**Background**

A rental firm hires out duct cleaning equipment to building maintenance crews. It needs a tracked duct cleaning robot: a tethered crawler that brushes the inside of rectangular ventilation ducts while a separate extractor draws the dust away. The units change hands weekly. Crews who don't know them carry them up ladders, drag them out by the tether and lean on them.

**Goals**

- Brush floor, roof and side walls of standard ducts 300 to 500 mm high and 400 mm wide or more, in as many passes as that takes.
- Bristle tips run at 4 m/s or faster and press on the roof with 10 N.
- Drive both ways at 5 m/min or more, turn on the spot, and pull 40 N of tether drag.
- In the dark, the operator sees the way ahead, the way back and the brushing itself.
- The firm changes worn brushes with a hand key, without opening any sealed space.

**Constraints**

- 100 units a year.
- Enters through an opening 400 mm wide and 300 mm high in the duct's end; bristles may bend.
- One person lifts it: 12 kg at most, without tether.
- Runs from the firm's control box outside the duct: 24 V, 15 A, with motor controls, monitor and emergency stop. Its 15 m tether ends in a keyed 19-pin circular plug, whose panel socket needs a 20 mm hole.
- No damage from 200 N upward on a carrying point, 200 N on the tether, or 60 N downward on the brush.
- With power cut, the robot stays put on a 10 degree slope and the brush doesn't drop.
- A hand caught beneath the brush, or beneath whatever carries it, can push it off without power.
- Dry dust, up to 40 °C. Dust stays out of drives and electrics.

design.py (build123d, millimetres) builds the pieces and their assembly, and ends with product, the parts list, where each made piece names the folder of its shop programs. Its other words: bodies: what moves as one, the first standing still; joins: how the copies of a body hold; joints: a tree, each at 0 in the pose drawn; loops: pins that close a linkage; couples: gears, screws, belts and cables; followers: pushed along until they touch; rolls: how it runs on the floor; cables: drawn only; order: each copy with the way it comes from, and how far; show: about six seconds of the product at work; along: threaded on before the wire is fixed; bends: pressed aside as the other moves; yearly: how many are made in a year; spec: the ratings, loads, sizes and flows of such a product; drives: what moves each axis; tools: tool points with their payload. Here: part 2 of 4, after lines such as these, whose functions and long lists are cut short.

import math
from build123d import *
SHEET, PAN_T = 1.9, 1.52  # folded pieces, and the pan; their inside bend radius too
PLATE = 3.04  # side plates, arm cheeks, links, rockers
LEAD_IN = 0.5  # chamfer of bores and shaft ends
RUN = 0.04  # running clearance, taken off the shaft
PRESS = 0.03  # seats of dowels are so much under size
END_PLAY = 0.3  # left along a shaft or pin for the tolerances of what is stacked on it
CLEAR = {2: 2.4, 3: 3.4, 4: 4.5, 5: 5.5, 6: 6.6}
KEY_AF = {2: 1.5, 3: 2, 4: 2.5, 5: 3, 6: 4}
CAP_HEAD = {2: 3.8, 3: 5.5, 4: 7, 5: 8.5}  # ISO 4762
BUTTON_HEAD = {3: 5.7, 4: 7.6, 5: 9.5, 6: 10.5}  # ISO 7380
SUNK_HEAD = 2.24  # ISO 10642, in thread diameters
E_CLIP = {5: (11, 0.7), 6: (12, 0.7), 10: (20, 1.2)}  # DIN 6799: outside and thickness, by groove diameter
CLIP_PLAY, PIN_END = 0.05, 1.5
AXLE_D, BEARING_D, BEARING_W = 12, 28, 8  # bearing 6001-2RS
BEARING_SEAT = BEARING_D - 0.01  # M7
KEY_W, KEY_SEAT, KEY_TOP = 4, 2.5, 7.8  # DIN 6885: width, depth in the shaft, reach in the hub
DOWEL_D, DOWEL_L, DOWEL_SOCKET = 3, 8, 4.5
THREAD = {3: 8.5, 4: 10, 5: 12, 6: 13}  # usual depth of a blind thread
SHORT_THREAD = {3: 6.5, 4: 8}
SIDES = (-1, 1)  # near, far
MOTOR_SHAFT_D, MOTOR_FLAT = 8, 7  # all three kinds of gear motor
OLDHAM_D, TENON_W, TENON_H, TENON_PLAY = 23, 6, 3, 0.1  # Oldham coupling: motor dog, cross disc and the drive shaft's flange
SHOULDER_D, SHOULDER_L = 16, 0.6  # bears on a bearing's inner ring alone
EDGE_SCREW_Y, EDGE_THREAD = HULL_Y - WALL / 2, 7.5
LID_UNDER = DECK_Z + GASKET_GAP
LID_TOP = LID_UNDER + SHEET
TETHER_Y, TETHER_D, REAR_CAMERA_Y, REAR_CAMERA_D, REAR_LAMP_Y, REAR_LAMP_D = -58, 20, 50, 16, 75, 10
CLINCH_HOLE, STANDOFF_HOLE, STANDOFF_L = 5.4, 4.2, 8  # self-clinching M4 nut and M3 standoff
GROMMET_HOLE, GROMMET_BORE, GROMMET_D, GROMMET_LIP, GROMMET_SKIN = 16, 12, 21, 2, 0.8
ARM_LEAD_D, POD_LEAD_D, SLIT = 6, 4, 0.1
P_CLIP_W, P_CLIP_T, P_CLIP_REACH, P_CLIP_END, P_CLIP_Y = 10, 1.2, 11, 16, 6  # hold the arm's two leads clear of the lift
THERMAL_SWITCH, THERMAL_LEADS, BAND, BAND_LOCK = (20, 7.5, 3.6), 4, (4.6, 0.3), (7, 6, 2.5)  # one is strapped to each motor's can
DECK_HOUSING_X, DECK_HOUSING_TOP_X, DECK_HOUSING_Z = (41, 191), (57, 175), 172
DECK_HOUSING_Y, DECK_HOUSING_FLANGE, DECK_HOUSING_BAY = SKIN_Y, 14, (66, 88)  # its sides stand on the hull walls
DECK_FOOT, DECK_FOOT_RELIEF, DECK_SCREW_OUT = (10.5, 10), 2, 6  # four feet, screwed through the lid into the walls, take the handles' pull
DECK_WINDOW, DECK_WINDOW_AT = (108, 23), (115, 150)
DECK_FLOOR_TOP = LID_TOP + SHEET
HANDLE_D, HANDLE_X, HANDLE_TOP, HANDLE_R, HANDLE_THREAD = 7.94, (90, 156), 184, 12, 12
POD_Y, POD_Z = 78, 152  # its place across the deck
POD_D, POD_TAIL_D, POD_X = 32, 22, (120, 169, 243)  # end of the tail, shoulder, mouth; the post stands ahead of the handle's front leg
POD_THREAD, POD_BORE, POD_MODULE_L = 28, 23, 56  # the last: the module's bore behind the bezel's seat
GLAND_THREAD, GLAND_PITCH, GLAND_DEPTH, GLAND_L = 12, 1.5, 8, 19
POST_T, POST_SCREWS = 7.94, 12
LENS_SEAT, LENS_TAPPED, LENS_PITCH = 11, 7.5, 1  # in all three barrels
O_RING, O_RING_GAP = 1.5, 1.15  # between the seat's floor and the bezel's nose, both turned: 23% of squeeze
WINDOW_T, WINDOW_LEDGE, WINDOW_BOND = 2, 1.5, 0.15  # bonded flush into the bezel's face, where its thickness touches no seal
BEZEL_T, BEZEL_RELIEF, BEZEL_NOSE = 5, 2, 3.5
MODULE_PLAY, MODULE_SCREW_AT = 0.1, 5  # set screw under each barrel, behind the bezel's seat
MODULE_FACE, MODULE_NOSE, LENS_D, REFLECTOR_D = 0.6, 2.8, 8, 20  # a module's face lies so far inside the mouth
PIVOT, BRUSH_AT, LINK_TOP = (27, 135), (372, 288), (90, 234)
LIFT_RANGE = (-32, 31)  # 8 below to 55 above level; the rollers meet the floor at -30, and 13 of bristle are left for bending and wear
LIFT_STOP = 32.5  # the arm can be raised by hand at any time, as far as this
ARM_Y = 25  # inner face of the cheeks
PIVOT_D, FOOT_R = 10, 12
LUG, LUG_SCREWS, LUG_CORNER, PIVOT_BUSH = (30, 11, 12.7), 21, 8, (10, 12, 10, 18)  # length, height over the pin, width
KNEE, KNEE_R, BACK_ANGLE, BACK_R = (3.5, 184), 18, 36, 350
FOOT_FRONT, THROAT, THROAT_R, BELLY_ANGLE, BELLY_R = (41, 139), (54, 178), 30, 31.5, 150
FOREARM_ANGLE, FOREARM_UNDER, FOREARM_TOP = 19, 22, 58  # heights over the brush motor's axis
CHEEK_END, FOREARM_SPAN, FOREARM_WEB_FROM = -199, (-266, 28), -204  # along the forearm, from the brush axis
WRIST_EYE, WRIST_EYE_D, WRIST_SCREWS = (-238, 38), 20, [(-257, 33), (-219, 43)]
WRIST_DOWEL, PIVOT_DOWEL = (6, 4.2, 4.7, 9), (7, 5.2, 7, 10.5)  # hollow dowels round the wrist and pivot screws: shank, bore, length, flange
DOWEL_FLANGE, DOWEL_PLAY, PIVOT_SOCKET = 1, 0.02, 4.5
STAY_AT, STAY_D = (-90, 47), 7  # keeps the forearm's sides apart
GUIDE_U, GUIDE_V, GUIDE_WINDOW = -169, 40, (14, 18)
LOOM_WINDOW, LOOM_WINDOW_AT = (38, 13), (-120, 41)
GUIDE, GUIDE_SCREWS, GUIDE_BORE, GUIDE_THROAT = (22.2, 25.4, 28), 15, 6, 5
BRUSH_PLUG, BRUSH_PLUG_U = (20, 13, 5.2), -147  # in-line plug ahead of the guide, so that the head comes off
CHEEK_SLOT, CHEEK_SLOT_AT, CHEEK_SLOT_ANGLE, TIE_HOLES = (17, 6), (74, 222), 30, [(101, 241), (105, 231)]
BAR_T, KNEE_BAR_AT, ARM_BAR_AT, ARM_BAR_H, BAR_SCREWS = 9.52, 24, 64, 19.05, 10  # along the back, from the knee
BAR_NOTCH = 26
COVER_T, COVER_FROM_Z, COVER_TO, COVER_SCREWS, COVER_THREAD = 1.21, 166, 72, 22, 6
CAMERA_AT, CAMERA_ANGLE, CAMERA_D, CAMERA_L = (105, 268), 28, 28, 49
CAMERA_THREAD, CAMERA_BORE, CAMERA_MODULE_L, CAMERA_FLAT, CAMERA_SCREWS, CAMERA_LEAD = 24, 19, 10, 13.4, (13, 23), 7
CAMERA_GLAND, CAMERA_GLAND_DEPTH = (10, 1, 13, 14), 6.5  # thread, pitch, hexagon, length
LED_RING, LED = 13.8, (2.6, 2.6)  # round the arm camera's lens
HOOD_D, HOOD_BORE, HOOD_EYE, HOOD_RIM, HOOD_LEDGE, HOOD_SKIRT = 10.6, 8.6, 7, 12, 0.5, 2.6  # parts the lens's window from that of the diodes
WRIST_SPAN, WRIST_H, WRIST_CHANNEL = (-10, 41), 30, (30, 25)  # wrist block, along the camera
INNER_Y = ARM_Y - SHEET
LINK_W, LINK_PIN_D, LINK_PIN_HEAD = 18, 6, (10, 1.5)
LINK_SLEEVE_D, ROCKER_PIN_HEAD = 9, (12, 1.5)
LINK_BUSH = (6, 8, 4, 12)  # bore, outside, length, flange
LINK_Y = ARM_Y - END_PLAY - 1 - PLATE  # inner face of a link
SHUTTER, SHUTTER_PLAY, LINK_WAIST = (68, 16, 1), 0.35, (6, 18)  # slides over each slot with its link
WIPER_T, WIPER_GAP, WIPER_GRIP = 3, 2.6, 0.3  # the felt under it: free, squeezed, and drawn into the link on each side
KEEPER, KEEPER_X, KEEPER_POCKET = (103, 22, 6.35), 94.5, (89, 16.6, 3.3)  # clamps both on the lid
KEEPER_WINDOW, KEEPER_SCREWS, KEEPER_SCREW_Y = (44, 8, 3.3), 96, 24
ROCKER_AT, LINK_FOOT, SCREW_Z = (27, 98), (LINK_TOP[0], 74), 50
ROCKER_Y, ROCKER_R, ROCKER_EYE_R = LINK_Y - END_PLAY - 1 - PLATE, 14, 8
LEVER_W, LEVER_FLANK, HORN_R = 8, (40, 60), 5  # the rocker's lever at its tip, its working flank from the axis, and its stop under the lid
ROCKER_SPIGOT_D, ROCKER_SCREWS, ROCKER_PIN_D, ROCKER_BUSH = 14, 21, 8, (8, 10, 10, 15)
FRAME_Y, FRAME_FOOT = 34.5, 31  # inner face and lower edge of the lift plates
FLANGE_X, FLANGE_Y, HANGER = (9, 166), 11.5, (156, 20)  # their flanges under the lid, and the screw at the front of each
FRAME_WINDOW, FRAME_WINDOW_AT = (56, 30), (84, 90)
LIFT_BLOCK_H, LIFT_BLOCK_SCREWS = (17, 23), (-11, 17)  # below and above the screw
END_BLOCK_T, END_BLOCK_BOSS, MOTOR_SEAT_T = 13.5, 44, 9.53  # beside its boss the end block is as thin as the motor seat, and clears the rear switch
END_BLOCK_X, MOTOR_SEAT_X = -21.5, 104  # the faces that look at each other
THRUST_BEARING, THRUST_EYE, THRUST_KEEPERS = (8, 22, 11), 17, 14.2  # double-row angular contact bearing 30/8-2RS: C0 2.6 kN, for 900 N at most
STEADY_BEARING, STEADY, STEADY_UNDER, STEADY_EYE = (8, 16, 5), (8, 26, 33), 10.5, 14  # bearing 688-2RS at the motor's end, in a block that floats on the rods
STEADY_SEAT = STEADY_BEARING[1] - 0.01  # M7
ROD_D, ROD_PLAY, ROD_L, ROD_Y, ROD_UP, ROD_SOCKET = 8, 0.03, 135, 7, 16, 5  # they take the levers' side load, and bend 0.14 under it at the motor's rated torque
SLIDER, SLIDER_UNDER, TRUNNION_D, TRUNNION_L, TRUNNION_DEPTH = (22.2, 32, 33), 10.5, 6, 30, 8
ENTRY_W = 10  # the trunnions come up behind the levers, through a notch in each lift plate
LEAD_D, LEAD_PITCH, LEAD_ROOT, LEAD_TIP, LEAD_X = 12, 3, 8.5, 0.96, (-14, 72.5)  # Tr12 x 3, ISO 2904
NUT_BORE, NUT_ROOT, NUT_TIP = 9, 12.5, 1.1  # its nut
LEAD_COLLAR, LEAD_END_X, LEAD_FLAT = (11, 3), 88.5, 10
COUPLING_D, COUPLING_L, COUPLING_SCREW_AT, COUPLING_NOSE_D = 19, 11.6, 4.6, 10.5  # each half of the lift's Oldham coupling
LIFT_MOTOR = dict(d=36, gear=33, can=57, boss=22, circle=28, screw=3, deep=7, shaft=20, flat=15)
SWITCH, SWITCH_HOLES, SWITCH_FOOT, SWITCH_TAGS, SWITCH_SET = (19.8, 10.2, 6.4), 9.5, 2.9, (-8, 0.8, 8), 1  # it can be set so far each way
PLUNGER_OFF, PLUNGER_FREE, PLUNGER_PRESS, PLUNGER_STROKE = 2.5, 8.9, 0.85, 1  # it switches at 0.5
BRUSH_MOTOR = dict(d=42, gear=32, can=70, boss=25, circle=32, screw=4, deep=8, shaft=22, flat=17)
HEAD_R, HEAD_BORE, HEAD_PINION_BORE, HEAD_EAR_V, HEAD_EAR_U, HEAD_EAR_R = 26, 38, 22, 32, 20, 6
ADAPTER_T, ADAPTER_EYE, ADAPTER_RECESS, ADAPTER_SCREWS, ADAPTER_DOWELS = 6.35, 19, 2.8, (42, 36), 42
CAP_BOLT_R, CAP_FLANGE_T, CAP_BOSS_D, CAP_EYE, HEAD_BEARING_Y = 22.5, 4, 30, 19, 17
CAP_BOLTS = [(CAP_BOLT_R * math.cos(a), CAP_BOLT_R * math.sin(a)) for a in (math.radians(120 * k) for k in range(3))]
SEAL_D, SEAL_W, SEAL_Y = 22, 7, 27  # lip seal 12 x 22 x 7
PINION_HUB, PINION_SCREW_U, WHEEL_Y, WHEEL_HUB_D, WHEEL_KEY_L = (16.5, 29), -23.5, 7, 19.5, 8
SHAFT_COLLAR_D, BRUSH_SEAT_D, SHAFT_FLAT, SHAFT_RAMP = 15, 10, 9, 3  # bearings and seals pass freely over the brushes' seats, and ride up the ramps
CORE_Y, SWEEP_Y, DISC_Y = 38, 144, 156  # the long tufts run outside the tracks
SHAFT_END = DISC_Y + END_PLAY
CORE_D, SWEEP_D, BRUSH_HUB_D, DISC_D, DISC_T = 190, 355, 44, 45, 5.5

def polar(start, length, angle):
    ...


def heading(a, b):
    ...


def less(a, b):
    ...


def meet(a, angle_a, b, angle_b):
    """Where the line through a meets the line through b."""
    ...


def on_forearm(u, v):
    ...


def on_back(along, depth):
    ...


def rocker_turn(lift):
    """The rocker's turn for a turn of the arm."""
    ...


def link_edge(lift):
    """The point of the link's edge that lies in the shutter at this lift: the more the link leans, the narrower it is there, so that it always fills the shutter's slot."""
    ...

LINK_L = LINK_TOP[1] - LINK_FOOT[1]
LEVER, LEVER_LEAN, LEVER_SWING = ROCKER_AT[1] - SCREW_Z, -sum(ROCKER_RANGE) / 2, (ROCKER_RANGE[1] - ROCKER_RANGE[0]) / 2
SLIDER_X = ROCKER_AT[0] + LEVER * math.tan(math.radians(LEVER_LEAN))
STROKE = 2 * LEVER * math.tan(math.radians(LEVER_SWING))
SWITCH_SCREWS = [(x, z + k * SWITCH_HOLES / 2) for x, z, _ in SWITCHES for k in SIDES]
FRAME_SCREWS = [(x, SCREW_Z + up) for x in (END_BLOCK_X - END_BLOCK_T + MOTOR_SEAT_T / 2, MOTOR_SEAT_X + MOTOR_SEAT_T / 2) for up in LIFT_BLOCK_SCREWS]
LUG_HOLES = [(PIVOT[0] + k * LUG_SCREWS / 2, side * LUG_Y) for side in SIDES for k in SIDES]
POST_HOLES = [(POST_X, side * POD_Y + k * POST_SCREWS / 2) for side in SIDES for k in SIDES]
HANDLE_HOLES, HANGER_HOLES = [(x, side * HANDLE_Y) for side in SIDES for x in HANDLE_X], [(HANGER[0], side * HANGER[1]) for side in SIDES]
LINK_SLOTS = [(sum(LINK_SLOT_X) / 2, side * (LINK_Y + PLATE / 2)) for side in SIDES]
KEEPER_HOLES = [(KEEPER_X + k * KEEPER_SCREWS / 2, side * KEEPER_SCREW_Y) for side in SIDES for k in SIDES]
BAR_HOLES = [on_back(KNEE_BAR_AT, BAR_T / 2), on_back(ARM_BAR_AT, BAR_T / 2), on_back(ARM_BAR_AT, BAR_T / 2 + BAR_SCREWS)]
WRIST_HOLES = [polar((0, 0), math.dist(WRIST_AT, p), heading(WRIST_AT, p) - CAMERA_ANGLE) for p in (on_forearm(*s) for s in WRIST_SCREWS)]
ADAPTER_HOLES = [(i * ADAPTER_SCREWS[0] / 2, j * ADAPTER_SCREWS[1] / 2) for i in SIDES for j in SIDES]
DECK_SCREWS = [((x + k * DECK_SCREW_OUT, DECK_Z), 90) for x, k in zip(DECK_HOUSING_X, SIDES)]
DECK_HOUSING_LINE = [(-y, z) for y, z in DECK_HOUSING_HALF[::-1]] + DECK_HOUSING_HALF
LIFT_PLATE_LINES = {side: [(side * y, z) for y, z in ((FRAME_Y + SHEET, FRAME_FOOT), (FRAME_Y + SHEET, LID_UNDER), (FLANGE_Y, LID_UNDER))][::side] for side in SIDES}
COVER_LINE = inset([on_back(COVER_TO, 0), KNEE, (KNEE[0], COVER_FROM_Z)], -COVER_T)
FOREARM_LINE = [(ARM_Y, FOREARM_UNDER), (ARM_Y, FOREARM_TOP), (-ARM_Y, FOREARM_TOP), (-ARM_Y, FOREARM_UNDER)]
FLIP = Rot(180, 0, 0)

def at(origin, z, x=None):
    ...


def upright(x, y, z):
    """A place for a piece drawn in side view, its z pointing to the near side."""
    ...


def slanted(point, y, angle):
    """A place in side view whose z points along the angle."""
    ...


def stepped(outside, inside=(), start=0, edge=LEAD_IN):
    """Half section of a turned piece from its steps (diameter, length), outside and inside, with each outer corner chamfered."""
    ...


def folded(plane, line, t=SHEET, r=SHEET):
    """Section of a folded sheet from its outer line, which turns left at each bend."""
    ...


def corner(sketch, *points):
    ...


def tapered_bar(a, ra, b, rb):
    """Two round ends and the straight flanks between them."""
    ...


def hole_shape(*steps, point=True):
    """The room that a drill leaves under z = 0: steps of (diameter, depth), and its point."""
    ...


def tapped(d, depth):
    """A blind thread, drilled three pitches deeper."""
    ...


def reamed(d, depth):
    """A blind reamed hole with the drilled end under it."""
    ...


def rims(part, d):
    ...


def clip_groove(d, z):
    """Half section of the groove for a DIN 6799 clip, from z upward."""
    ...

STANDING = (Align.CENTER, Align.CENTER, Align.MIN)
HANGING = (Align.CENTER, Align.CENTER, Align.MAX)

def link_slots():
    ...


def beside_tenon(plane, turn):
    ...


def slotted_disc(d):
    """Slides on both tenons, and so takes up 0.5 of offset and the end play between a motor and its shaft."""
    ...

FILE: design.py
# ---- Deck ----
def make_deck_housing():
    (x0, x1), (t0, t1), y, top = DECK_HOUSING_X, DECK_HOUSING_TOP_X, DECK_HOUSING_Y, DECK_HOUSING_Z
    low, high = LID_TOP + 2 * SHEET, top - 2 * SHEET
    with BuildPart() as housing:
        extrude(folded(Plane.YZ.offset(x0), DECK_HOUSING_LINE), amount=x1 - x0)
        with BuildSketch(Plane.XZ):
            Polygon((x0, LID_TOP), (x1, LID_TOP), (x1, low), (t1, high), (t1, top), (t0, top), (t0, high), (x0, low), align=None)
            with Locations(DECK_WINDOW_AT):
                SlotOverall(*DECK_WINDOW, mode=Mode.SUBTRACT)
        extrude(amount=y, both=True, mode=Mode.INTERSECT)
        fillet(housing.edges().filter_by(Axis.Z).filter_by(lambda e: abs(abs(e.center().Y) - y + DECK_HOUSING_FLANGE) < 0.01), 8)
        with BuildSketch(Plane.XY.offset(LID_TOP)):
            with Locations(*[((x0 + x1) / 2, side * (DECK_HOUSING_BAY[1] + DECK_FOOT[1] / 2)) for side in SIDES]):
                RectangleRounded(x1 - x0 + 2 * DECK_FOOT[0], DECK_FOOT[1], 3)
            with Locations(*[((x0 + x1) / 2, side * y) for side in SIDES]):
                Rectangle(x1 - x0 + 2 * DECK_FOOT_RELIEF, 4 * SHEET, mode=Mode.SUBTRACT)  # the feet stand clear of the bends
            with Locations(*[(x, side * EDGE_SCREW_Y) for (x, _), _ in DECK_SCREWS for side in SIDES]):
                Circle(CLEAR[3] / 2, mode=Mode.SUBTRACT)
        extrude(amount=SHEET)
        with BuildSketch(Plane.XY.offset(LID_TOP)):
            with Locations((x0, 0)):
                RectangleRounded(2 * (DECK_HOUSING_BAY[0] - x0), 2 * DECK_HOUSING_BAY[1], 6)  # bay for the arm's foot and the grommets
            with Locations((KEEPER_X, 0)):
                RectangleRounded(KEEPER[0] + 2, 2 * LINK_SLOTS[1][1] + KEEPER[1] + 2, 4)  # and for the shutters
            with Locations(*POST_HOLES, *HANDLE_HOLES, *HANGER_HOLES):
                Circle(CLEAR[4] / 2)
        extrude(amount=SHEET, mode=Mode.SUBTRACT)
    return housing.part


def slotted_strip(t, play):
    """Covers a slot in the lid wherever the link stands; the link passes through its middle."""
    with BuildPart() as strip:
        with BuildSketch():
            RectangleRounded(*SHUTTER[:2], KEEPER_POCKET[2])
            Rectangle(LINK_W + 2 * play, PLATE + 2 * play, mode=Mode.SUBTRACT)
        extrude(amount=t)
    return strip.part


def make_shutter():
    return slotted_strip(SHUTTER[2], SHUTTER_PLAY)


def make_link_wiper():
    """Is stuck under the shutter over its whole face; it wipes the link, and seals on the lid all round the slot."""
    return slotted_strip(WIPER_T, -WIPER_GRIP)


def make_shutter_keeper():
    """Is screwed on the lid, z = 0; it guides the shutter, and presses it on its felt. The left and the right one are turned end for end."""
    with BuildPart() as keeper:
        with BuildSketch():
            RectangleRounded(*KEEPER[:2], 3)
            RectangleRounded(*KEEPER_WINDOW, mode=Mode.SUBTRACT)
        extrude(amount=KEEPER[2])
        with BuildSketch():
            RectangleRounded(*KEEPER_POCKET)
        extrude(amount=WIPER_GAP + SHUTTER[2], mode=Mode.SUBTRACT)
        with Locations(*[(k * KEEPER_SCREWS / 2, KEEPER_SCREW_Y - LINK_SLOTS[1][1]) for k in SIDES]):
            Hole(3 / 2)
    return keeper.part


def make_handle():
    span, rise = HANDLE_X[1] - HANDLE_X[0], HANDLE_TOP - HANDLE_D / 2 - DECK_FLOOR_TOP
    with BuildPart() as handle:
        with BuildLine(Plane.XZ):
            FilletPolyline((0, 0), (0, rise), (span, rise), (span, 0), radius=HANDLE_R)
        with BuildSketch():
            Circle(HANDLE_D / 2)
        sweep()
        with Locations(at((0, 0, 0), (0, 0, -1)), at((span, 0, 0), (0, 0, -1))):
            add(tapped(4, HANDLE_THREAD), mode=Mode.SUBTRACT)
    return handle.part


def lens_steps(thread, bore, module):
    """The inside of a barrel, from the module's floor to the mouth."""
    return [(bore, module), (thread - LENS_PITCH, LENS_SEAT - LENS_TAPPED), (thread, LENS_TAPPED)]


def module_screw_place(mouth, r):
    """Under a barrel, at the radius r: the set screw that holds its camera or lamp upright."""
    return at((0, -r, mouth - LENS_SEAT - MODULE_SCREW_AT), (0, -1, 0))


def make_pod_barrel():
    tail, barrel = POD_X[1] - POD_X[0], POD_X[2] - POD_X[1]
    with BuildPart() as pod:
        revolve(stepped([(POD_TAIL_D - RUN, tail), (POD_D, barrel)],
                        [(0, tail + barrel - POD_MODULE_L - LENS_SEAT), *lens_steps(POD_THREAD, POD_BORE, POD_MODULE_L)], edge=0.3), Axis.Z)
        Hole((GLAND_THREAD - GLAND_PITCH) / 2)
        Cylinder(GLAND_THREAD / 2, GLAND_DEPTH, align=STANDING, mode=Mode.SUBTRACT)
        with Locations(module_screw_place(tail + barrel, 0)):
            Cylinder(3 / 2, POD_D, align=STANDING, mode=Mode.SUBTRACT)
    return pod.part


def bezel(thread, bore, d):
    """Screws into a barrel's mouth (z = 0) until its flange seats; its nose presses the O-ring, and the window lies flush in its face."""
    reach, core = LENS_SEAT - O_RING_GAP, thread - 1.6 * LENS_PITCH
    with BuildPart() as ring:
        revolve(stepped([(core, BEZEL_NOSE), (thread, reach - BEZEL_NOSE - BEZEL_RELIEF), (core, BEZEL_RELIEF), (d, BEZEL_T)],
                        [(bore, reach + BEZEL_T - WINDOW_T), (bore + 2 * WINDOW_LEDGE, WINDOW_T)], -reach, 0.3), Axis.Z)
    return ring.part


def window(seat, eye=0):
    """A pane for a seat of that diameter; with an eye, a ring."""
    with BuildPart() as pane:
        Cylinder(seat / 2 - WINDOW_BOND, WINDOW_T, align=STANDING)
        if eye:
            Hole(eye / 2 + WINDOW_BOND)
    return pane.part


def make_pod_bezel():
    return bezel(POD_THREAD, POD_BORE, POD_D - 1)


def make_pod_window():
    return window(POD_BORE + 2 * WINDOW_LEDGE)


def make_pod_post():
    height = POD_Z - DECK_FLOOR_TOP
    with BuildPart() as post:
        with BuildSketch():
            Circle(POD_D / 2)
            Rectangle(POD_D, height, align=(Align.CENTER, Align.MAX))
        extrude(amount=POST_T / 2, both=True)
        Hole(POD_TAIL_D / 2)
        chamfer(rims(post, POD_TAIL_D).sort_by(Axis.Z)[-1], LEAD_IN)
        with Locations(*[at((k * POST_SCREWS / 2, -height, 0), (0, -1, 0)) for k in SIDES]):
            add(tapped(4, THREAD[4]), mode=Mode.SUBTRACT)
        with Locations(at((0, 0, 0), (0, 1, 0))):
            Cylinder(4 / 2, POD_D, align=STANDING, mode=Mode.SUBTRACT)
    return post.part


# ---- Lift ----
def lift_plate(side):
    """One side of the lift's frame; it hangs under the lid by its flange."""
    y, (w0, w1), under = FRAME_Y + SHEET, FLANGE_X, LID_UNDER - 2 * SHEET
    x0, x1, shoulder = END_BLOCK_X - END_BLOCK_T - 2, MOTOR_SEAT_X + MOTOR_SEAT_T + 3, SCREW_Z + LIFT_BLOCK_H[1] + 2
    outline = [(x0, FRAME_FOOT + 6), (x0 + 6, FRAME_FOOT), (x1, FRAME_FOOT), (w1, under - 14), (w1, LID_UNDER), (w0, LID_UNDER), (w0, under - 10), (x0, shoulder)]
    with BuildPart() as frame:
        extrude(folded(Plane.YZ.offset(x0), LIFT_PLATE_LINES[side]), amount=w1 - x0)
        with BuildSketch(Plane.XZ) as face:
            Polygon(*outline, align=None)
            fillet(corner(face, *outline[:4], *outline[6:]), 4)
            with Locations(FRAME_WINDOW_AT):
                RectangleRounded(*FRAME_WINDOW, 8, mode=Mode.SUBTRACT)
            with Locations((ROCKER_AT[0], SCREW_Z)):
                SlotOverall(STROKE + TRUNNION_D + 2 * (PLUNGER_STROKE - PLUNGER_PRESS), TRUNNION_D + 1, mode=Mode.SUBTRACT)  # its ends are the hard stops behind the limit switches
            with Locations((SLIDER_X, SCREW_Z)):
                Rectangle(ENTRY_W, SCREW_Z, align=(Align.CENTER, Align.MAX), mode=Mode.SUBTRACT)
            fillet(corner(face, *[(SLIDER_X + k * ENTRY_W / 2, z) for k in SIDES for z in (FRAME_FOOT, SCREW_Z - TRUNNION_D / 2)]), 2)
            with Locations(ROCKER_AT):
                Circle(ROCKER_PIN_D / 2, mode=Mode.SUBTRACT)
            with Locations(*FRAME_SCREWS):
                Circle(CLEAR[4] / 2, mode=Mode.SUBTRACT)
            if side < 0:
                with Locations(*SWITCH_SCREWS):
                    SlotCenterToCenter(2 * SWITCH_SET, CLEAR[2], mode=Mode.SUBTRACT)
        extrude(amount=y, both=True, mode=Mode.INTERSECT)
        with BuildSketch(Plane.XY.offset(LID_UNDER)):
            add(link_slots())
            with Locations(*LUG_HOLES):
                Circle(CLEAR[4] / 2)
            with Locations(*KEEPER_HOLES):
                Circle(CLEAR[3] / 2)
            with Locations(*HANGER_HOLES):
                Circle(CLINCH_HOLE / 2)
        extrude(amount=-SHEET, mode=Mode.SUBTRACT)
    return frame.part


def make_near_lift_plate():
    return lift_plate(-1)


def make_far_lift_plate():
    return lift_plate(1)


def lift_block(t):
    """What the end block and the motor seat share; the face toward the slider is z = 0, the screw's axis the origin."""
    with BuildPart(mode=Mode.PRIVATE) as block:
        with BuildSketch():
            with Locations((0, (LIFT_BLOCK_H[1] - LIFT_BLOCK_H[0]) / 2)):
                RectangleRounded(2 * FRAME_Y, sum(LIFT_BLOCK_H), 1)
        extrude(amount=-t)
        with Locations(*[(side * ROD_Y, ROD_UP) for side in SIDES]):
            add(reamed(ROD_D, ROD_SOCKET), mode=Mode.SUBTRACT)
        with Locations(*[at((side * FRAME_Y, up, MOTOR_SEAT_T / 2 - t), (side, 0, 0)) for side in SIDES for up in LIFT_BLOCK_SCREWS]):
            add(tapped(4, THREAD[4]), mode=Mode.SUBTRACT)
    return block.part


def make_end_block():
    with BuildPart() as block:
        add(lift_block(END_BLOCK_T))
        with Locations(*[(side * FRAME_Y, 0) for side in SIDES]):
            Box(2 * FRAME_Y - END_BLOCK_BOSS, 2 * sum(LIFT_BLOCK_H), END_BLOCK_T - MOTOR_SEAT_T, align=HANGING, mode=Mode.SUBTRACT)
        CounterBoreHole(THRUST_EYE / 2, THRUST_BEARING[1] / 2, THRUST_BEARING[2])
        chamfer(rims(block, THRUST_BEARING[1]).sort_by(Axis.Z)[-1], 0.3)
        with Locations(*[(side * THRUST_KEEPERS, 0) for side in SIDES]):
            Hole(4 / 2)
    return block.part


CLIP_SCREWS = [at((side * (P_CLIP_Y + P_CLIP_REACH), LIFT_BLOCK_H[1], -MOTOR_SEAT_T / 2), (0, 1, 0), (side, 0, 0)) for side in SIDES]


def make_motor_seat():
    with BuildPart() as seat:
        add(lift_block(MOTOR_SEAT_T))
        Hole(LIFT_MOTOR["boss"] / 2)
        chamfer(rims(seat, LIFT_MOTOR["boss"]).sort_by(Axis.Z)[-1], 0.3)
        with PolarLocations(LIFT_MOTOR["circle"] / 2, 4):
            Hole(CLEAR[3] / 2)
        with Locations(*CLIP_SCREWS):
            add(tapped(4, SHORT_THREAD[4]), mode=Mode.SUBTRACT)
    return seat.part


LEAD_FROM, LEAD_TO, LEAD_L, LEAD_SEAT = LEAD_X[0] - END_BLOCK_X, LEAD_X[1] - END_BLOCK_X, LEAD_END_X - END_BLOCK_X, THRUST_BEARING[2] - 0.4


def lead_screw_blank():
    return stepped([(THRUST_BEARING[0], LEAD_SEAT), LEAD_COLLAR, (MOTOR_SHAFT_D, LEAD_FROM - LEAD_COLLAR[1]), (LEAD_D, LEAD_TO - LEAD_FROM),
                    (MOTOR_SHAFT_D - RUN / 2, LEAD_L - LEAD_TO)], start=-LEAD_SEAT)


def thread_groove(root, tip, mouth):
    """One turn of a trapezoidal groove, tip wide at the diameter root and open toward the diameter mouth."""
    flare = tip / 2 + abs(mouth - root) / 2 * math.tan(math.radians(15))
    with BuildPart(mode=Mode.PRIVATE) as groove:
        with BuildSketch(Plane.XZ):
            Polygon((root / 2, -tip / 2), (mouth / 2, -flare), (mouth / 2, flare), (root / 2, tip / 2), align=None)
        with BuildLine():
            Helix(LEAD_PITCH, LEAD_PITCH, LEAD_D / 2)
        sweep(is_frenet=True)
    return groove.part


def make_lead_screw():
    """Its z = 0 is the shoulder at the thrust bearing."""
    groove = thread_groove(LEAD_ROOT, LEAD_TIP, LEAD_D + 0.4)
    with BuildPart() as screw:
        revolve(lead_screw_blank(), Axis.Z)
        for turn in range(round((LEAD_TO - LEAD_FROM) / LEAD_PITCH) + 1):
            with Locations((0, 0, LEAD_FROM + (turn - 0.5) * LEAD_PITCH)):
                add(groove, mode=Mode.SUBTRACT)
        with Locations(at((0, 0, -LEAD_SEAT), (0, 0, -1))):
            add(tapped(4, SHORT_THREAD[4]), mode=Mode.SUBTRACT)
        with Locations((MOTOR_FLAT - MOTOR_SHAFT_D / 2, 0, LEAD_L)):
            Box(MOTOR_SHAFT_D, MOTOR_SHAFT_D, LEAD_FLAT, align=(Align.MIN, Align.CENTER, Align.MAX), mode=Mode.SUBTRACT)
    return screw.part


def make_steady():
    """Carries the screw's second bearing, which is pressed in from z = 0; it rides on the rods, so the screw is fixed at one end only."""
    length, width, height = STEADY
    with BuildPart() as steady:
        with BuildSketch():
            with Locations((0, height / 2 - STEADY_UNDER)):
                RectangleRounded(width, height, 5)
        extrude(amount=-length)
        CounterBoreHole(STEADY_EYE / 2, STEADY_SEAT / 2, STEADY_BEARING[2])
        chamfer(rims(steady, STEADY_SEAT).sort_by(Axis.Z)[-1], 0.3)
        with Locations(*[(side * ROD_Y, ROD_UP) for side in SIDES]):
            Hole(ROD_D / 2)
    return steady.part


def make_coupling():
    """One half, with its tenon along x; its nose bears on a bearing's inner ring alone."""
    with BuildPart() as coupling:
        revolve(stepped([(COUPLING_NOSE_D, SHOULDER_L), (COUPLING_D, COUPLING_L - SHOULDER_L)], [(MOTOR_SHAFT_D, COUPLING_L)], edge=0.3), Axis.Z)
        extrude(beside_tenon(Plane.XY.offset(COUPLING_L), 0), amount=-TENON_H, mode=Mode.SUBTRACT)
        with Locations(at((0, 0, COUPLING_SCREW_AT), (1, 0, 0))):
            Cylinder(4 / 2, COUPLING_D, align=STANDING, mode=Mode.SUBTRACT)
    return coupling.part


def make_coupling_disc():
    return slotted_disc(COUPLING_D)


def make_slider():
    """The nut block: threaded Tr12 x 3, it runs on the two rods."""
    (length, width, height), groove = SLIDER, thread_groove(NUT_ROOT, NUT_TIP, NUT_BORE - 0.4)
    with BuildPart() as slider:
        with BuildSketch():
            with Locations((0, height / 2 - SLIDER_UNDER)):
                RectangleRounded(width, height, 5)
        extrude(amount=length / 2, both=True)
        Hole(NUT_BORE / 2)
        for turn in range(-5, 5):
            with Locations((0, 0, (LEAD_X[0] - SLIDER_X) % LEAD_PITCH + turn * LEAD_PITCH)):
                add(groove, mode=Mode.SUBTRACT)
        with Locations(*[(side * ROD_Y, ROD_UP) for side in SIDES]):
            Hole(ROD_D / 2)
        with Locations(*[at((side * width / 2, 0, 0), (side, 0, 0)) for side in SIDES]):
            add(hole_shape((TRUNNION_D - PRESS, TRUNNION_DEPTH), (TRUNNION_D - 0.2, TRUNNION_DEPTH + 0.6), point=False), mode=Mode.SUBTRACT)
        chamfer(rims(slider, TRUNNION_D - PRESS).filter_by(lambda e: abs(e.arc_center.X) > width / 2 - 0.01), LEAD_IN)
    return slider.part

def make_rocker():
    """Bell crank: the link stands on its eye, and the arm's weight keeps its lever on the slider's pin.
    The pin only pushes, to raise the arm. On the way down it leaves the lever as soon as anything is under the arm."""
    def on_lever(along, ahead):
        return polar(polar((0, 0), along, LEVER_LEAN - 90), ahead, LEVER_LEAN)
    eye, (root, tip), flank, turn = less(LINK_FOOT, ROCKER_AT), LEVER_FLANK, TRUNNION_D / 2, rocker_turn(LIFT_STOP)
    stop = polar((0, 0), math.dist(eye, (0, 0)), heading((0, 0), eye) + turn)[0], LID_UNDER - SHEET - HORN_R - ROCKER_AT[1]
    horn = polar((0, 0), math.dist(stop, (0, 0)), heading((0, 0), stop) - turn)
    lever = [on_lever(0, -ROCKER_R / 2), on_lever(root, flank), on_lever(tip, flank), on_lever(tip, flank + LEVER_W), on_lever(0, 1.5 * ROCKER_R)]
    with BuildPart() as rocker:
        with BuildSketch() as face:
            Polygon(*lever, align=None)
            fillet(corner(face, *lever[2:4]), 2)
            add(tapered_bar((0, 0), ROCKER_R, eye, ROCKER_EYE_R))
            add(tapered_bar(eye, ROCKER_EYE_R, horn, HORN_R))
            fillet(corner(face, on_lever(ROCKER_R + 4, 1.5 * ROCKER_R)), ROCKER_EYE_R)
        extrude(amount=PLATE)
        Hole(ROCKER_SPIGOT_D / 2)
        with Locations(eye):
            Hole(LINK_PIN_D / 2)
        with PolarLocations(ROCKER_SCREWS / 2, 2):
            Hole(CLEAR[3] / 2)
    return rocker.part


def make_rocker_hub():
    half, (_, seat, depth, _) = FRAME_Y - 1.1, ROCKER_BUSH
    spigot = (ROCKER_SPIGOT_D - RUN, half - ROCKER_Y)
    with BuildPart() as hub:
        revolve(stepped([spigot, (2 * ROCKER_R, 2 * ROCKER_Y), spigot], [(seat, 2 * half)], -half, 0.3), Axis.Z)
        with Locations(*[at((k * ROCKER_SCREWS / 2, 0, side * ROCKER_Y), (0, 0, side)) for side in SIDES for k in SIDES]):
            add(tapped(3, THREAD[3]), mode=Mode.SUBTRACT)
    return hub.part


def clip_pin(d, grip, clip, head):
    """A headed pin with the groove for its clip; the head stands on z = 0, the shank hangs under it."""
    end = E_CLIP[clip][1] + CLIP_PLAY + PIN_END
    with BuildPart() as pin:
        revolve(stepped([(d - RUN, grip + end), head], start=-grip - end, edge=0.4), Axis.Z)
        revolve(clip_groove(clip, -grip - E_CLIP[clip][1] - CLIP_PLAY), Axis.Z, mode=Mode.SUBTRACT)
    return pin.part


ROCKER_GRIP, CRANK_GRIP, LINK_GRIP = 2 * (FRAME_Y + SHEET + END_PLAY), LINK_Y + PLATE - ROCKER_Y + 0.1, 2 * (ARM_Y + PLATE + END_PLAY)


def make_rocker_pin():
    return clip_pin(ROCKER_PIN_D, ROCKER_GRIP, 6, ROCKER_PIN_HEAD)


def make_crank_pin():
    return clip_pin(LINK_PIN_D, CRANK_GRIP, 5, LINK_PIN_HEAD)


def make_link_pin():
    return clip_pin(LINK_PIN_D, LINK_GRIP, 5, LINK_PIN_HEAD)


def make_link():
    """Its foot is the origin; up to its waist it runs through the shutter."""
    r, low, widest, waist = LINK_W / 2, link_edge(LIFT_STOP), link_edge(0), link_edge(LIFT_RANGE[0])
    with BuildPart() as link:
        with BuildSketch():
            with BuildLine():
                RadiusArc((0, -ROCKER_EYE_R), (ROCKER_EYE_R, 0), -ROCKER_EYE_R)
                Line((ROCKER_EYE_R, 0), low)
                ThreePointArc(low, link_edge(LIFT_STOP / 2), widest)
                ThreePointArc(widest, link_edge(LIFT_RANGE[0] / 2), waist)
                Polyline(waist, (waist[0], waist[1] + LINK_WAIST[0]), (r, waist[1] + LINK_WAIST[1]), (r, LINK_L))
                RadiusArc((r, LINK_L), (0, LINK_L + r), -r)
                mirror(about=Plane.YZ)
            make_face()
        extrude(amount=PLATE)
        with Locations((0, 0), (0, LINK_L)):
            Hole(LINK_BUSH[1] / 2)
    return link.part


def make_link_sleeve():
    with BuildPart() as sleeve:
        revolve(stepped([(LINK_SLEEVE_D, 2 * LINK_Y - 0.2)], [(LINK_PIN_D + 0.2, 2 * LINK_Y - 0.2)], 0.1 - LINK_Y, 0.3), Axis.Z)
    return sleeve.part


# ---- Arm ----
def make_pivot_lug():
    length, over, width = LUG
    under = PIVOT[1] - LID_TOP
    with BuildPart() as lug:
        with BuildSketch() as side:
            with Locations((0, (over - under) / 2)):
                Rectangle(length, over + under)
            fillet(side.vertices().group_by(Axis.Y)[-1], LUG_CORNER)
        extrude(amount=width / 2, both=True)
        Hole(PIVOT_BUSH[1] / 2)
        chamfer(rims(lug, PIVOT_BUSH[1]).sort_by(Axis.Z)[-1], LEAD_IN)
        with Locations(*[at((k * LUG_SCREWS / 2, -under, 0), (0, -1, 0)) for k in SIDES]):
            add(tapped(4, THREAD[4]), mode=Mode.SUBTRACT)
    return lug.part


def make_pivot_pin():
    """The cheeks are dowelled to its ends, and screwed on them."""
    with BuildPart() as pin:
        revolve(stepped([(PIVOT_D - RUN, 2 * ARM_Y)], start=-ARM_Y, edge=0.3), Axis.Z)
        with Locations(*[at((0, 0, side * ARM_Y), (0, 0, side)) for side in SIDES]):
            add(tapped(5, PIVOT_SOCKET + THREAD[4]), mode=Mode.SUBTRACT)
            add(hole_shape((PIVOT_DOWEL[0], PIVOT_SOCKET), point=False), mode=Mode.SUBTRACT)
    return pin.part


def hollow_dowel(d, bore, length, flange):
    """Takes the shear of a screwed joint in reamed holes; its flange, on z = 0, is the screw's washer."""
    with BuildPart() as dowel:
        revolve(stepped([(d - DOWEL_PLAY, length), (flange, DOWEL_FLANGE)], [(bore, length + DOWEL_FLANGE)], -length, 0.2), Axis.Z)
    return dowel.part


def make_pivot_dowel():
    return hollow_dowel(*PIVOT_DOWEL)


def make_wrist_dowel():
    return hollow_dowel(*WRIST_DOWEL)


def make_arm_cheek():
    """It is left bare of paint under the dowels' flanges, and where it lies on the forearm and the pivot pin."""
    top, under = on_forearm(CHEEK_END, FOREARM_TOP), on_forearm(CHEEK_END, FOREARM_UNDER)
    crest, belly = meet(KNEE, BACK_ANGLE, top, FOREARM_ANGLE), meet(THROAT, BELLY_ANGLE, under, FOREARM_ANGLE)
    heel = (KNEE[0], PIVOT[1])
    sole = [(PIVOT[0] - FOOT_R / 2, PIVOT[1] - FOOT_R), meet(FOOT_FRONT, heading(THROAT, FOOT_FRONT), (0, PIVOT[1] - FOOT_R), 0)]
    with BuildPart() as cheek:
        with BuildSketch() as side:
            Polygon(*sole, THROAT, belly, under, top, crest, KNEE, heel, align=None)
            for points, radius in (([crest], BACK_R), ([belly], BELLY_R), ([THROAT], THROAT_R), ([KNEE], KNEE_R), ([heel, *sole], 8), ([top, under], 4)):
                fillet(corner(side, *points), radius)
            with Locations(CHEEK_SLOT_AT):
                SlotOverall(*CHEEK_SLOT, rotation=CHEEK_SLOT_ANGLE, mode=Mode.SUBTRACT)
        extrude(amount=PLATE)
        for points, d in (([PIVOT], PIVOT_DOWEL[0]), ([LINK_TOP], LINK_PIN_D), ([on_forearm(*WRIST_EYE)], WRIST_EYE_D),
                          ([on_forearm(*p) for p in WRIST_SCREWS], WRIST_DOWEL[0]), (BAR_HOLES + TIE_HOLES, CLEAR[3])):
            with Locations(*points):
                Hole(d / 2)
    return cheek.part


def cross_bar(height, screws):
    """Holds the cheeks apart; its top, z = 0, lies flush with their backs and takes the knee cover."""
    with BuildPart() as bar:
        Box(BAR_T, 2 * ARM_Y, height, align=HANGING)
        if height > BAR_T:
            with Locations((0, 0, -BAR_T)):
                Box(BAR_T, BAR_NOTCH, height, align=HANGING, mode=Mode.SUBTRACT)  # way for the brush lead
        with Locations(*[at((0, side * ARM_Y, -BAR_T / 2 - k * BAR_SCREWS), (0, side, 0)) for side in SIDES for k in range(screws)]):
            add(tapped(3, THREAD[3]), mode=Mode.SUBTRACT)
        with Locations(*[(0, k * COVER_SCREWS / 2) for k in SIDES]):
            add(tapped(3, COVER_THREAD), mode=Mode.SUBTRACT)
    return bar.part


def make_knee_bar():
    return cross_bar(BAR_T, 1)


def make_arm_bar():
    return cross_bar(ARM_BAR_H, 2)


def make_knee_cover():
    with BuildPart() as cover:
        extrude(folded(Plane.XZ, COVER_LINE, COVER_T, KNEE_R), amount=ARM_Y + PLATE, both=True)
        with Locations(*[slanted(on_back(s, 0), k * COVER_SCREWS / 2, BACK_ANGLE + 90) for s in (KNEE_BAR_AT, ARM_BAR_AT) for k in SIDES]):
            Hole(CLEAR[3] / 2, 2 * COVER_T)
    return cover.part


def make_forearm():
    """A channel, open below, and bare of paint between the cheeks; the brush axis is its origin."""
    (u0, u1), under, top = FOREARM_SPAN, FOREARM_UNDER, FOREARM_TOP
    bend = top - 2 * SHEET
    outline = [(u0, under), (u1, under), (u1, top), (FOREARM_WEB_FROM, top), (FOREARM_WEB_FROM, bend), (u0 + 14, bend), (u0, bend - 8)]
    with BuildPart() as forearm:
        extrude(folded(Plane.YZ.offset(u0), FOREARM_LINE), amount=u1 - u0)
        with BuildSketch(Plane.XZ) as side:
            Polygon(*outline, align=None)
            fillet(corner(side, *outline[:2], *outline[5:]), 5)
            Circle(HEAD_R + 1, mode=Mode.SUBTRACT)  # clears the bearing caps
            with Locations(WRIST_EYE):
                Circle(WRIST_EYE_D / 2, mode=Mode.SUBTRACT)
            with Locations((GUIDE_U, GUIDE_V)):
                RectangleRounded(*GUIDE_WINDOW, 4, mode=Mode.SUBTRACT)
            with Locations(LOOM_WINDOW_AT):
                RectangleRounded(*LOOM_WINDOW, 3, mode=Mode.SUBTRACT)
            with Locations(*WRIST_SCREWS):
                Circle(WRIST_DOWEL[0] / 2, mode=Mode.SUBTRACT)
            with Locations(*[(k * HEAD_EAR_U, HEAD_EAR_V) for k in SIDES]):
                Circle(CLEAR[4] / 2, mode=Mode.SUBTRACT)
            with Locations(STAY_AT):
                Circle(CLEAR[3] / 2, mode=Mode.SUBTRACT)
        extrude(amount=ARM_Y, both=True, mode=Mode.INTERSECT)
        with Locations(*[(GUIDE_U, k * GUIDE_SCREWS / 2, top) for k in SIDES]):
            Hole(CLEAR[3] / 2, 2 * SHEET)
    return forearm.part


def make_forearm_stay():
    with BuildPart() as stay:
        revolve(stepped([(STAY_D, 2 * INNER_Y)], start=-INNER_Y, edge=0.3), Axis.Z)
        with Locations(*[at((0, 0, side * INNER_Y), (0, 0, side)) for side in SIDES]):
            add(tapped(3, THREAD[3]), mode=Mode.SUBTRACT)
    return stay.part


def make_wrist_block():
    """Takes the screws that join cheeks and forearm; the camera lies on its top, z = 0."""
    (a0, a1), (width, depth) = WRIST_SPAN, WRIST_CHANNEL
    with BuildPart() as block:
        with Locations(((a0 + a1) / 2, 0, 0)):
            Box(a1 - a0, 2 * INNER_Y, WRIST_H, align=HANGING)
        with Locations(((a0 + a1) / 2, 0, -WRIST_H)):
            Box(a1 - a0, width, depth, align=STANDING, mode=Mode.SUBTRACT)  # way for the brush lead
        with Locations(*[upright(a, 0, b) for a, b in WRIST_HOLES]):
            Hole(4 / 2)
        with Locations(*[(a, 0) for a in CAMERA_SCREWS]):
            Hole(CLEAR[3] / 2)
    return block.part


def make_lead_guide():
    """The brush lead is pressed in from below, so that its plug needn't pass."""
    with BuildPart() as guide:
        Box(*GUIDE, align=HANGING)
        with Locations((0, 0, GUIDE_V - FOREARM_TOP + SHEET)):
            Cylinder(GUIDE_BORE / 2, GUIDE[0], rotation=(0, 90, 0), mode=Mode.SUBTRACT)
            Box(GUIDE[0], GUIDE_THROAT, GUIDE[2], align=HANGING, mode=Mode.SUBTRACT)
        with Locations(*[(0, k * GUIDE_SCREWS / 2) for k in SIDES]):
            add(tapped(3, THREAD[3]), mode=Mode.SUBTRACT)
    return guide.part


def make_camera_barrel():
    with BuildPart() as barrel:
        revolve(stepped([(CAMERA_D, CAMERA_L)], [(0, CAMERA_L - CAMERA_MODULE_L - LENS_SEAT), *lens_steps(CAMERA_THREAD, CAMERA_BORE, CAMERA_MODULE_L)], edge=0.3), Axis.Z)
        Hole(CAMERA_LEAD / 2)
        with Locations(FLIP):
            add(hole_shape((CAMERA_GLAND[0], CAMERA_GLAND_DEPTH), (CAMERA_GLAND[0] - CAMERA_GLAND[1], CAMERA_GLAND_DEPTH + 2 * CAMERA_GLAND[1])), mode=Mode.SUBTRACT)
        with Locations((0, -CAMERA_FLAT, 0)):
            Box(CAMERA_D, CAMERA_D, CAMERA_L, align=(Align.CENTER, Align.MAX, Align.MIN), mode=Mode.SUBTRACT)
        with Locations(*[at((0, -CAMERA_FLAT, a), (0, -1, 0)) for a in CAMERA_SCREWS]):
            add(tapped(3, SHORT_THREAD[3]), mode=Mode.SUBTRACT)
        with Locations(module_screw_place(CAMERA_L, 0)):
            Cylinder(3 / 2, CAMERA_D, align=STANDING, mode=Mode.SUBTRACT)
    return barrel.part


def make_camera_bezel():
    return bezel(CAMERA_THREAD, CAMERA_BORE, CAMERA_D - 2)


def make_camera_window():
    """A ring, for the light-emitting diodes alone."""
    return window(CAMERA_BORE + 2 * WINDOW_LEDGE, HOOD_D)


def make_lens_hood():
    """Black tube through the ring window, whose inner face is z = 0; it reaches back round the lens, so that no light of the diodes gets there."""
    with BuildPart() as hood:
        revolve(stepped([(HOOD_D, HOOD_SKIRT + HOOD_LEDGE + WINDOW_T), (HOOD_RIM, HOOD_LEDGE)],
                        [(HOOD_BORE, HOOD_SKIRT), (HOOD_EYE, 2 * HOOD_LEDGE), (HOOD_BORE, WINDOW_T)], -HOOD_SKIRT - HOOD_LEDGE, 0.15), Axis.Z)
    return hood.part


def make_lens_window():
    return window(HOOD_BORE)


# ---- Brush head ----
def make_head():
    """Greased case of the bevel gears; the motor stands on its face at -x."""
    r, top, gap = HEAD_R, HEAD_EAR_V + HEAD_EAR_R, HEAD_EAR_U - HEAD_EAR_R
    with BuildPart() as head:
        with BuildSketch() as side:
            Polygon((-r, -r), (0, -r), (0, 0), (r, 0), (r, top), (gap, top), (gap, r), (-gap, r), (-gap, top), (-r, top), align=None)
            fillet(side.vertices().group_by(Axis.Y)[-1], HEAD_EAR_R - 1)
            fillet(corner(side, (gap, r), (-gap, r)), 6.5)
            Circle(r)
        extrude(amount=INNER_Y, both=True)
        Hole(HEAD_BORE / 2)
        chamfer(rims(head, HEAD_BORE), LEAD_IN)
        with Locations(*[at((x, y, side * INNER_Y), (0, 0, side)) for side in SIDES for x, y in CAP_BOLTS]):
            add(tapped(3, THREAD[3]), mode=Mode.SUBTRACT)
        with Locations(*[at((k * HEAD_EAR_U, HEAD_EAR_V, side * INNER_Y), (0, 0, side)) for side in SIDES for k in SIDES]):
            add(tapped(4, THREAD[4]), mode=Mode.SUBTRACT)
        with Locations(at((-r, 0, 0), (-1, 0, 0), (0, 1, 0))):
            Hole(HEAD_PINION_BORE / 2, r)
            with Locations(*ADAPTER_HOLES):
                add(tapped(4, SHORT_THREAD[4]), mode=Mode.SUBTRACT)
            with Locations(*[(k * ADAPTER_DOWELS / 2, 0) for k in SIDES]):
                add(reamed(DOWEL_D - PRESS, DOWEL_SOCKET), mode=Mode.SUBTRACT)
    return head.part


def make_motor_adapter():
    """The brush motor stands on z = 0; the top lies on the head."""
    with BuildPart() as adapter:
        with BuildSketch():
            RectangleRounded(2 * HEAD_R, 2 * INNER_Y - 0.4, 4)
        extrude(amount=ADAPTER_T)
        with Locations(FLIP):
            CounterBoreHole(ADAPTER_EYE / 2, BRUSH_MOTOR["boss"] / 2, ADAPTER_RECESS)
        with Locations((0, 0, ADAPTER_T)):
            with PolarLocations(BRUSH_MOTOR["circle"] / 2, 4, 45):
                CounterSinkHole(CLEAR[4] / 2, SUNK_HEAD * 4 / 2 + 0.1, counter_sink_angle=90)
        with Locations(*ADAPTER_HOLES):
            Hole(CLEAR[4] / 2)
        with Locations(*[(k * ADAPTER_DOWELS / 2, 0) for k in SIDES]):
            Hole(DOWEL_D / 2)
    return adapter.part


def make_bearing_cap():
    """Its z = 0 lies on the head's side."""
    spigot, end = INNER_Y - HEAD_BEARING_Y, SEAL_Y + SEAL_W + 0.3 - INNER_Y
    with BuildPart() as cap:
        revolve(stepped([(HEAD_BORE - RUN, spigot), (2 * HEAD_R, CAP_FLANGE_T), (CAP_BOSS_D, end - CAP_FLANGE_T)],
                        [(BEARING_SEAT, BEARING_W), (CAP_EYE, SEAL_Y - HEAD_BEARING_Y - BEARING_W), (SEAL_D, SEAL_W + 0.3)], -spigot), Axis.Z)
        with Locations(*CAP_BOLTS):
            Hole(CLEAR[3] / 2)
    return cap.part


def make_brush_shaft():
    """The bevel wheel's seat lies toward +z; keyway and flats face +x."""
    half, shoulder, journal = SHAFT_END, HEAD_BEARING_Y - END_PLAY / 2, CORE_Y - SHAFT_RAMP
    with BuildPart() as shaft:
        revolve(stepped([(BRUSH_SEAT_D, half - shoulder), (SHAFT_COLLAR_D, shoulder + WHEEL_Y), (BRUSH_SEAT_D, half - WHEEL_Y)], start=-half), Axis.Z)
        with BuildSketch(Plane.XZ):
            Polygon((0, -CORE_Y), (BRUSH_SEAT_D / 2, -CORE_Y), (AXLE_D / 2, -journal), (AXLE_D / 2, journal), (BRUSH_SEAT_D / 2, CORE_Y), (0, CORE_Y), align=None)
        revolve(axis=Axis.Z)
        with Locations(*[at((0, 0, side * half), (0, 0, side)) for side in SIDES]):
            add(tapped(5, THREAD[5]), mode=Mode.SUBTRACT)
        with Locations(*[(SHAFT_FLAT - BRUSH_SEAT_D / 2, 0, side * (CORE_Y + half) / 2) for side in SIDES]):
            Box(AXLE_D, AXLE_D, half - CORE_Y, align=(Align.MIN, Align.CENTER, Align.CENTER), mode=Mode.SUBTRACT)
        with BuildSketch(Plane.YZ.offset(AXLE_D / 2 - KEY_SEAT)):
            with Locations((0, (WHEEL_Y + HEAD_BEARING_Y) / 2)):
                SlotOverall(WHEEL_KEY_L + 0.2, KEY_W, rotation=90)
        extrude(amount=KEY_W, mode=Mode.SUBTRACT)
    return shaft.part


def make_hub_disc():
    """Is screwed tight on the shaft's end and keeps the brushes on; the flat drives them."""
    with BuildPart() as disc:
        revolve(stepped([(DISC_D, DISC_T)], edge=0.8), Axis.Z)
        with Locations((0, 0, DISC_T)):
            CounterSinkHole(CLEAR[5] / 2, SUNK_HEAD * 5 / 2, counter_sink_angle=90)
    return disc.part


# ---- Bought parts ----
def hex_socket(top, size):
    with BuildSketch(Plane.XY.offset(top), mode=Mode.PRIVATE) as socket:
        RegularPolygon(size / 2, 6, major_radius=False)
    return socket.sketch


def shank(d, length):
    return [(0, -length), (0.38 * d, -length), (d / 2, 0.12 * d - length)]


def make_cap_screw(d, length):
    r = CAP_HEAD[d] / 2
    with BuildPart() as screw:
        with BuildSketch(Plane.XZ):
            Polygon(*shank(d, length), (d / 2, 0), (r, 0), (r, 0.9 * d), (r - 0.1 * d, d), (0, d), align=None)
        revolve(axis=Axis.Z)
        extrude(hex_socket(d, KEY_AF.get(d + 1) if d > 2 else KEY_AF[d]), amount=-0.55 * d, mode=Mode.SUBTRACT)
    return screw.part


def make_button_screw(d, length):
    r, h = BUTTON_HEAD[d] / 2, 0.55 * d
    with BuildPart() as screw:
        with BuildSketch(Plane.XZ):
            with BuildLine():
                Polyline((0.45 * r, h), (0, h), *shank(d, length), (d / 2, 0), (r, 0), (r, 0.15 * h))
                RadiusArc((r, 0.15 * h), (0.45 * r, h), -1.2 * r)
            make_face()
        revolve(axis=Axis.Z)
        extrude(hex_socket(h, KEY_AF[d]), amount=-0.6 * h, mode=Mode.SUBTRACT)
    return screw.part


def make_sunk_screw(d, length):
    r = SUNK_HEAD * d / 2
    with BuildPart() as screw:
        with BuildSketch(Plane.XZ):
            Polygon(*shank(d, length), (d / 2, d / 2 - r), (r, 0), (0, 0), align=None)
        revolve(axis=Axis.Z)
        extrude(hex_socket(0, KEY_AF[d]), amount=-0.44 * d, mode=Mode.SUBTRACT)
    return screw.part


def make_set_screw(d, length):
    with BuildPart() as screw:
        with BuildSketch(Plane.XZ):
            Polygon(*shank(d, length), (d / 2, 0), (0, 0), align=None)
        revolve(axis=Axis.Z)
        extrude(hex_socket(0, d / 2), amount=-0.39 * d, mode=Mode.SUBTRACT)
    return screw.part


def make_ring(outside, inside, length, edge=0.1):
    """Washers, dowels, standoffs: plain round parts that stand on z = 0."""
    with BuildPart() as ring:
        revolve(stepped([(outside, length)], [(inside, length)] if inside else (), edge=edge), Axis.Z)
    return ring.part


def make_clinch_nut():
    with BuildPart() as nut:
        Cylinder(7.9 / 2, 2, align=STANDING)
        Cylinder(CLINCH_HOLE / 2, 0.9, align=HANGING)
        Hole(4 / 2)
    return nut.part


def make_e_clip(groove):
    """Open toward +x."""
    outside, t = E_CLIP[groove]
    with BuildPart() as clip:
        with BuildSketch():
            Circle(outside / 2)
            Circle(groove / 2, mode=Mode.SUBTRACT)
            Polygon((0, -0.41 * groove), (outside, -0.55 * groove), (outside, 0.55 * groove), (0, 0.41 * groove), align=None, mode=Mode.SUBTRACT)
        extrude(amount=t)
    return clip.part


def make_key(length):
    with BuildPart() as key:
        with BuildSketch():
            SlotOverall(length, KEY_W)
        extrude(amount=KEY_W)
    return key.part


def make_inner_ring(bore, outside, width):
    return make_ring(bore + 0.32 * (outside - bore), bore, width, 0.3)


def make_outer_ring(bore, outside, width):
    """With its two seals, which lie back from the faces."""
    with BuildPart() as ring:
        revolve(stepped([(outside, width)], [(bore + 0.35 * (outside - bore), width)], edge=0.3), Axis.Z)
        with Locations((0, 0, 0), (0, 0, width)):
            Cylinder((bore + 0.72 * (outside - bore)) / 2, 0.6, mode=Mode.SUBTRACT)
    return ring.part


def make_bush(bore, outside, length, flange):
    """The flange, 1 thick, stands on z = 0."""
    with BuildPart() as bush:
        revolve(stepped([(outside, length - 1), (flange, 1)], [(bore, length)], 1 - length, 0.25), Axis.Z)
    return bush.part


def make_lip_seal():
    """The air side is z = 0."""
    r, outer, w = AXLE_D / 2, SEAL_D / 2, SEAL_W
    with BuildPart() as seal:
        with BuildSketch(Plane.XZ):
            Polygon((r + 1.5, 0), (outer - 0.4, 0), (outer, 0.7), (outer, w - 0.7), (outer - 0.4, w), (outer - 1.4, w), (outer - 1.4, 2), (r + 2.2, 2),
                    (r + 2.5, w - 0.4), (r + 1.6, w - 0.4), (r, w - 2), (r + 1.4, 1.6), (r, 0.7), (r, 0.3), align=None)
        revolve(axis=Axis.Z)
    return seal.part


def make_o_ring(bore):
    with BuildPart() as ring:
        Torus((bore + O_RING) / 2, O_RING / 2)
    return ring.part


def make_grommet(lead):
    """The sheet's top is z = 0. It opens at its slit and is laid round the lead, once the plug has passed the sheet's hole."""
    with BuildPart() as grommet:
        revolve(stepped([(GROMMET_D, GROMMET_LIP), (GROMMET_HOLE, SHEET), (GROMMET_D, GROMMET_LIP)],
                        [(GROMMET_BORE, SHEET + 2 * GROMMET_LIP - GROMMET_SKIN), (lead, GROMMET_SKIN)], -SHEET - GROMMET_LIP, 0.3), Axis.Z)
        Box(GROMMET_D, SLIT, GROMMET_D, align=(Align.MIN, Align.CENTER, Align.CENTER), mode=Mode.SUBTRACT)
    return grommet.part


def make_thermal_switch():
    """Lies along x on a motor's can, z = 0; both leads leave at +x."""
    with BuildPart() as switch:
        Box(*THERMAL_SWITCH, align=STANDING)
        fillet(switch.edges().filter_by(Axis.X).group_by(Axis.Z)[-1], 1)
    return switch.part


def make_band(can):
    """Drawn tight round a can of that diameter and the thermal switch on it, in the switch's place."""
    (_, width, height), (band, t) = THERMAL_SWITCH, BAND

    def round_both(out):
        top, half, r = can / 2 + height + out, width / 2 + out, can / 2 + out
        leave = heading((0, 0), (half, top)) - math.degrees(math.acos(r / math.hypot(half, top)))
        with BuildSketch(Plane.YZ.shift_origin((0, 0, -can / 2)), mode=Mode.PRIVATE) as loop:
            with BuildLine():
                Polyline(polar((0, 0), r, leave), (half, top), (-half, top), polar((0, 0), r, 180 - leave))
                ThreePointArc(polar((0, 0), r, 180 - leave), (0, -r), polar((0, 0), r, leave))
            make_face()
        return loop.sketch

    with BuildPart() as strap:
        extrude(round_both(t), amount=band / 2, both=True)
        extrude(round_both(0), amount=band / 2, both=True, mode=Mode.SUBTRACT)
        with Locations((0, 0, height)):
            Box(*BAND_LOCK, align=STANDING)
    return strap.part


def make_p_clip(screw):
    """Its screw stands on the origin, its loop toward -x; drawn as it sits on its lead, which it squeezes by 0.5."""
    r = ARM_LEAD_D / 2 + P_CLIP_T
    with BuildPart() as clip:
        with BuildSketch(Plane.XZ):
            with Locations((-P_CLIP_REACH, 0)):
                Rectangle(P_CLIP_END, 2 * P_CLIP_T, align=(Align.MIN, Align.MIN))
            with Locations((-P_CLIP_REACH, r)):
                Circle(r)
                Circle(ARM_LEAD_D / 2, mode=Mode.SUBTRACT)
        extrude(amount=P_CLIP_W / 2, both=True)
        fillet(clip.edges().filter_by(Axis.Z).group_by(Axis.X)[-1], 4)
        Hole(screw / 2 + 0.2)
    return clip.part


def make_thin_nut():
    with BuildPart() as nut:
        with BuildSketch():
            RegularPolygon(4 / 2, 6, major_radius=False)
            Circle(2 / 2, mode=Mode.SUBTRACT)
        extrude(amount=1)
    return nut.part


def make_gland(thread, hexagon, cap, length, lead):
    """Drawn as it is screwed down on its lead."""
    with BuildPart() as gland:
        Cylinder(thread / 2, thread / 2, align=HANGING)
        with BuildSketch():
            RegularPolygon(hexagon / 2, 6, major_radius=False)
        extrude(amount=thread / 3)
        Cylinder(cap / 2, length, align=STANDING)
        fillet(gland.edges().group_by(Axis.Z)[-1], 0.4 * (cap - lead))
        Hole(lead / 2 + 0.2)
    return gland.part


def make_brush_plug():
    """Plug and socket, mated; the chamfered side keys them."""
    with BuildPart() as plug:
        Box(*BRUSH_PLUG)
        chamfer(plug.edges().filter_by(Axis.X).group_by(Axis.Y)[0], 1.5)
    return plug.part


def make_lens_module(bore, length, lens, diodes=0):
    """A camera with its lens, or a lamp with its reflector; it reaches through the bezel to the window, and its fixed lead leaves the middle of its back."""
    body = length + LENS_SEAT - MODULE_FACE
    with BuildPart() as module:
        Cylinder(bore / 2 - MODULE_PLAY, body, align=STANDING)
        chamfer(module.edges().filter_by(GeomType.CIRCLE), 0.3)
        with Locations((0, 0, body)):
            Cylinder(lens / 2, MODULE_NOSE, align=STANDING)
            if diodes:
                with PolarLocations(LED_RING / 2, diodes):
                    Cylinder(LED[0] / 2, LED[1], align=STANDING)
    return module.part


def make_panel_unit(thread, depth):
    """Rear camera or lamp: the bezel stands on z = 0, the threaded barrel hangs under it."""
    with BuildPart() as unit:
        revolve(stepped([(thread, depth), (thread + 5, 4)], start=-depth, edge=0.8), Axis.Z)
        with Locations((0, 0, 4)):
            Cylinder(0.35 * thread, 1, align=HANGING, mode=Mode.SUBTRACT)
    return unit.part


def make_panel_nut(thread):
    with BuildPart() as nut:
        with BuildSketch():
            RegularPolygon((thread + 3) / 2, 6, major_radius=False)
            Circle(thread / 2, mode=Mode.SUBTRACT)
        extrude(amount=2.5)
    return nut.part


def make_tether_socket():
    """Its flange lies behind the panel, z = 0; the plug comes from +z."""
    with BuildPart() as socket:
        revolve(stepped([(TETHER_D, 6), (TETHER_D + 4, 2.5), (TETHER_D, 13)], start=-8.5, edge=0.4), Axis.Z)
        with Locations((0, 0, 1)):
            Cylinder(17 / 2, 12, align=STANDING, mode=Mode.SUBTRACT)
            with Locations((0, 17 / 2)):
                Box(2.2, 1.2, 12, align=STANDING, mode=Mode.SUBTRACT)  # keyway for the plug
        for radius, count in ((0, 1), (3.2, 6), (6.3, 12)):
            with PolarLocations(radius, count):
                Cylinder(0.5, 22)
    return socket.part


def flatted_shaft(inside, length, flat):
    with BuildPart() as shaft:
        revolve(stepped([(MOTOR_SHAFT_D, inside + length)], start=-inside, edge=0.4), Axis.Z)
        with Locations((MOTOR_FLAT - MOTOR_SHAFT_D / 2, 0, length)):
            Box(MOTOR_SHAFT_D, MOTOR_SHAFT_D, flat, align=(Align.MIN, Align.CENTER, Align.MAX), mode=Mode.SUBTRACT)
    return shaft.part
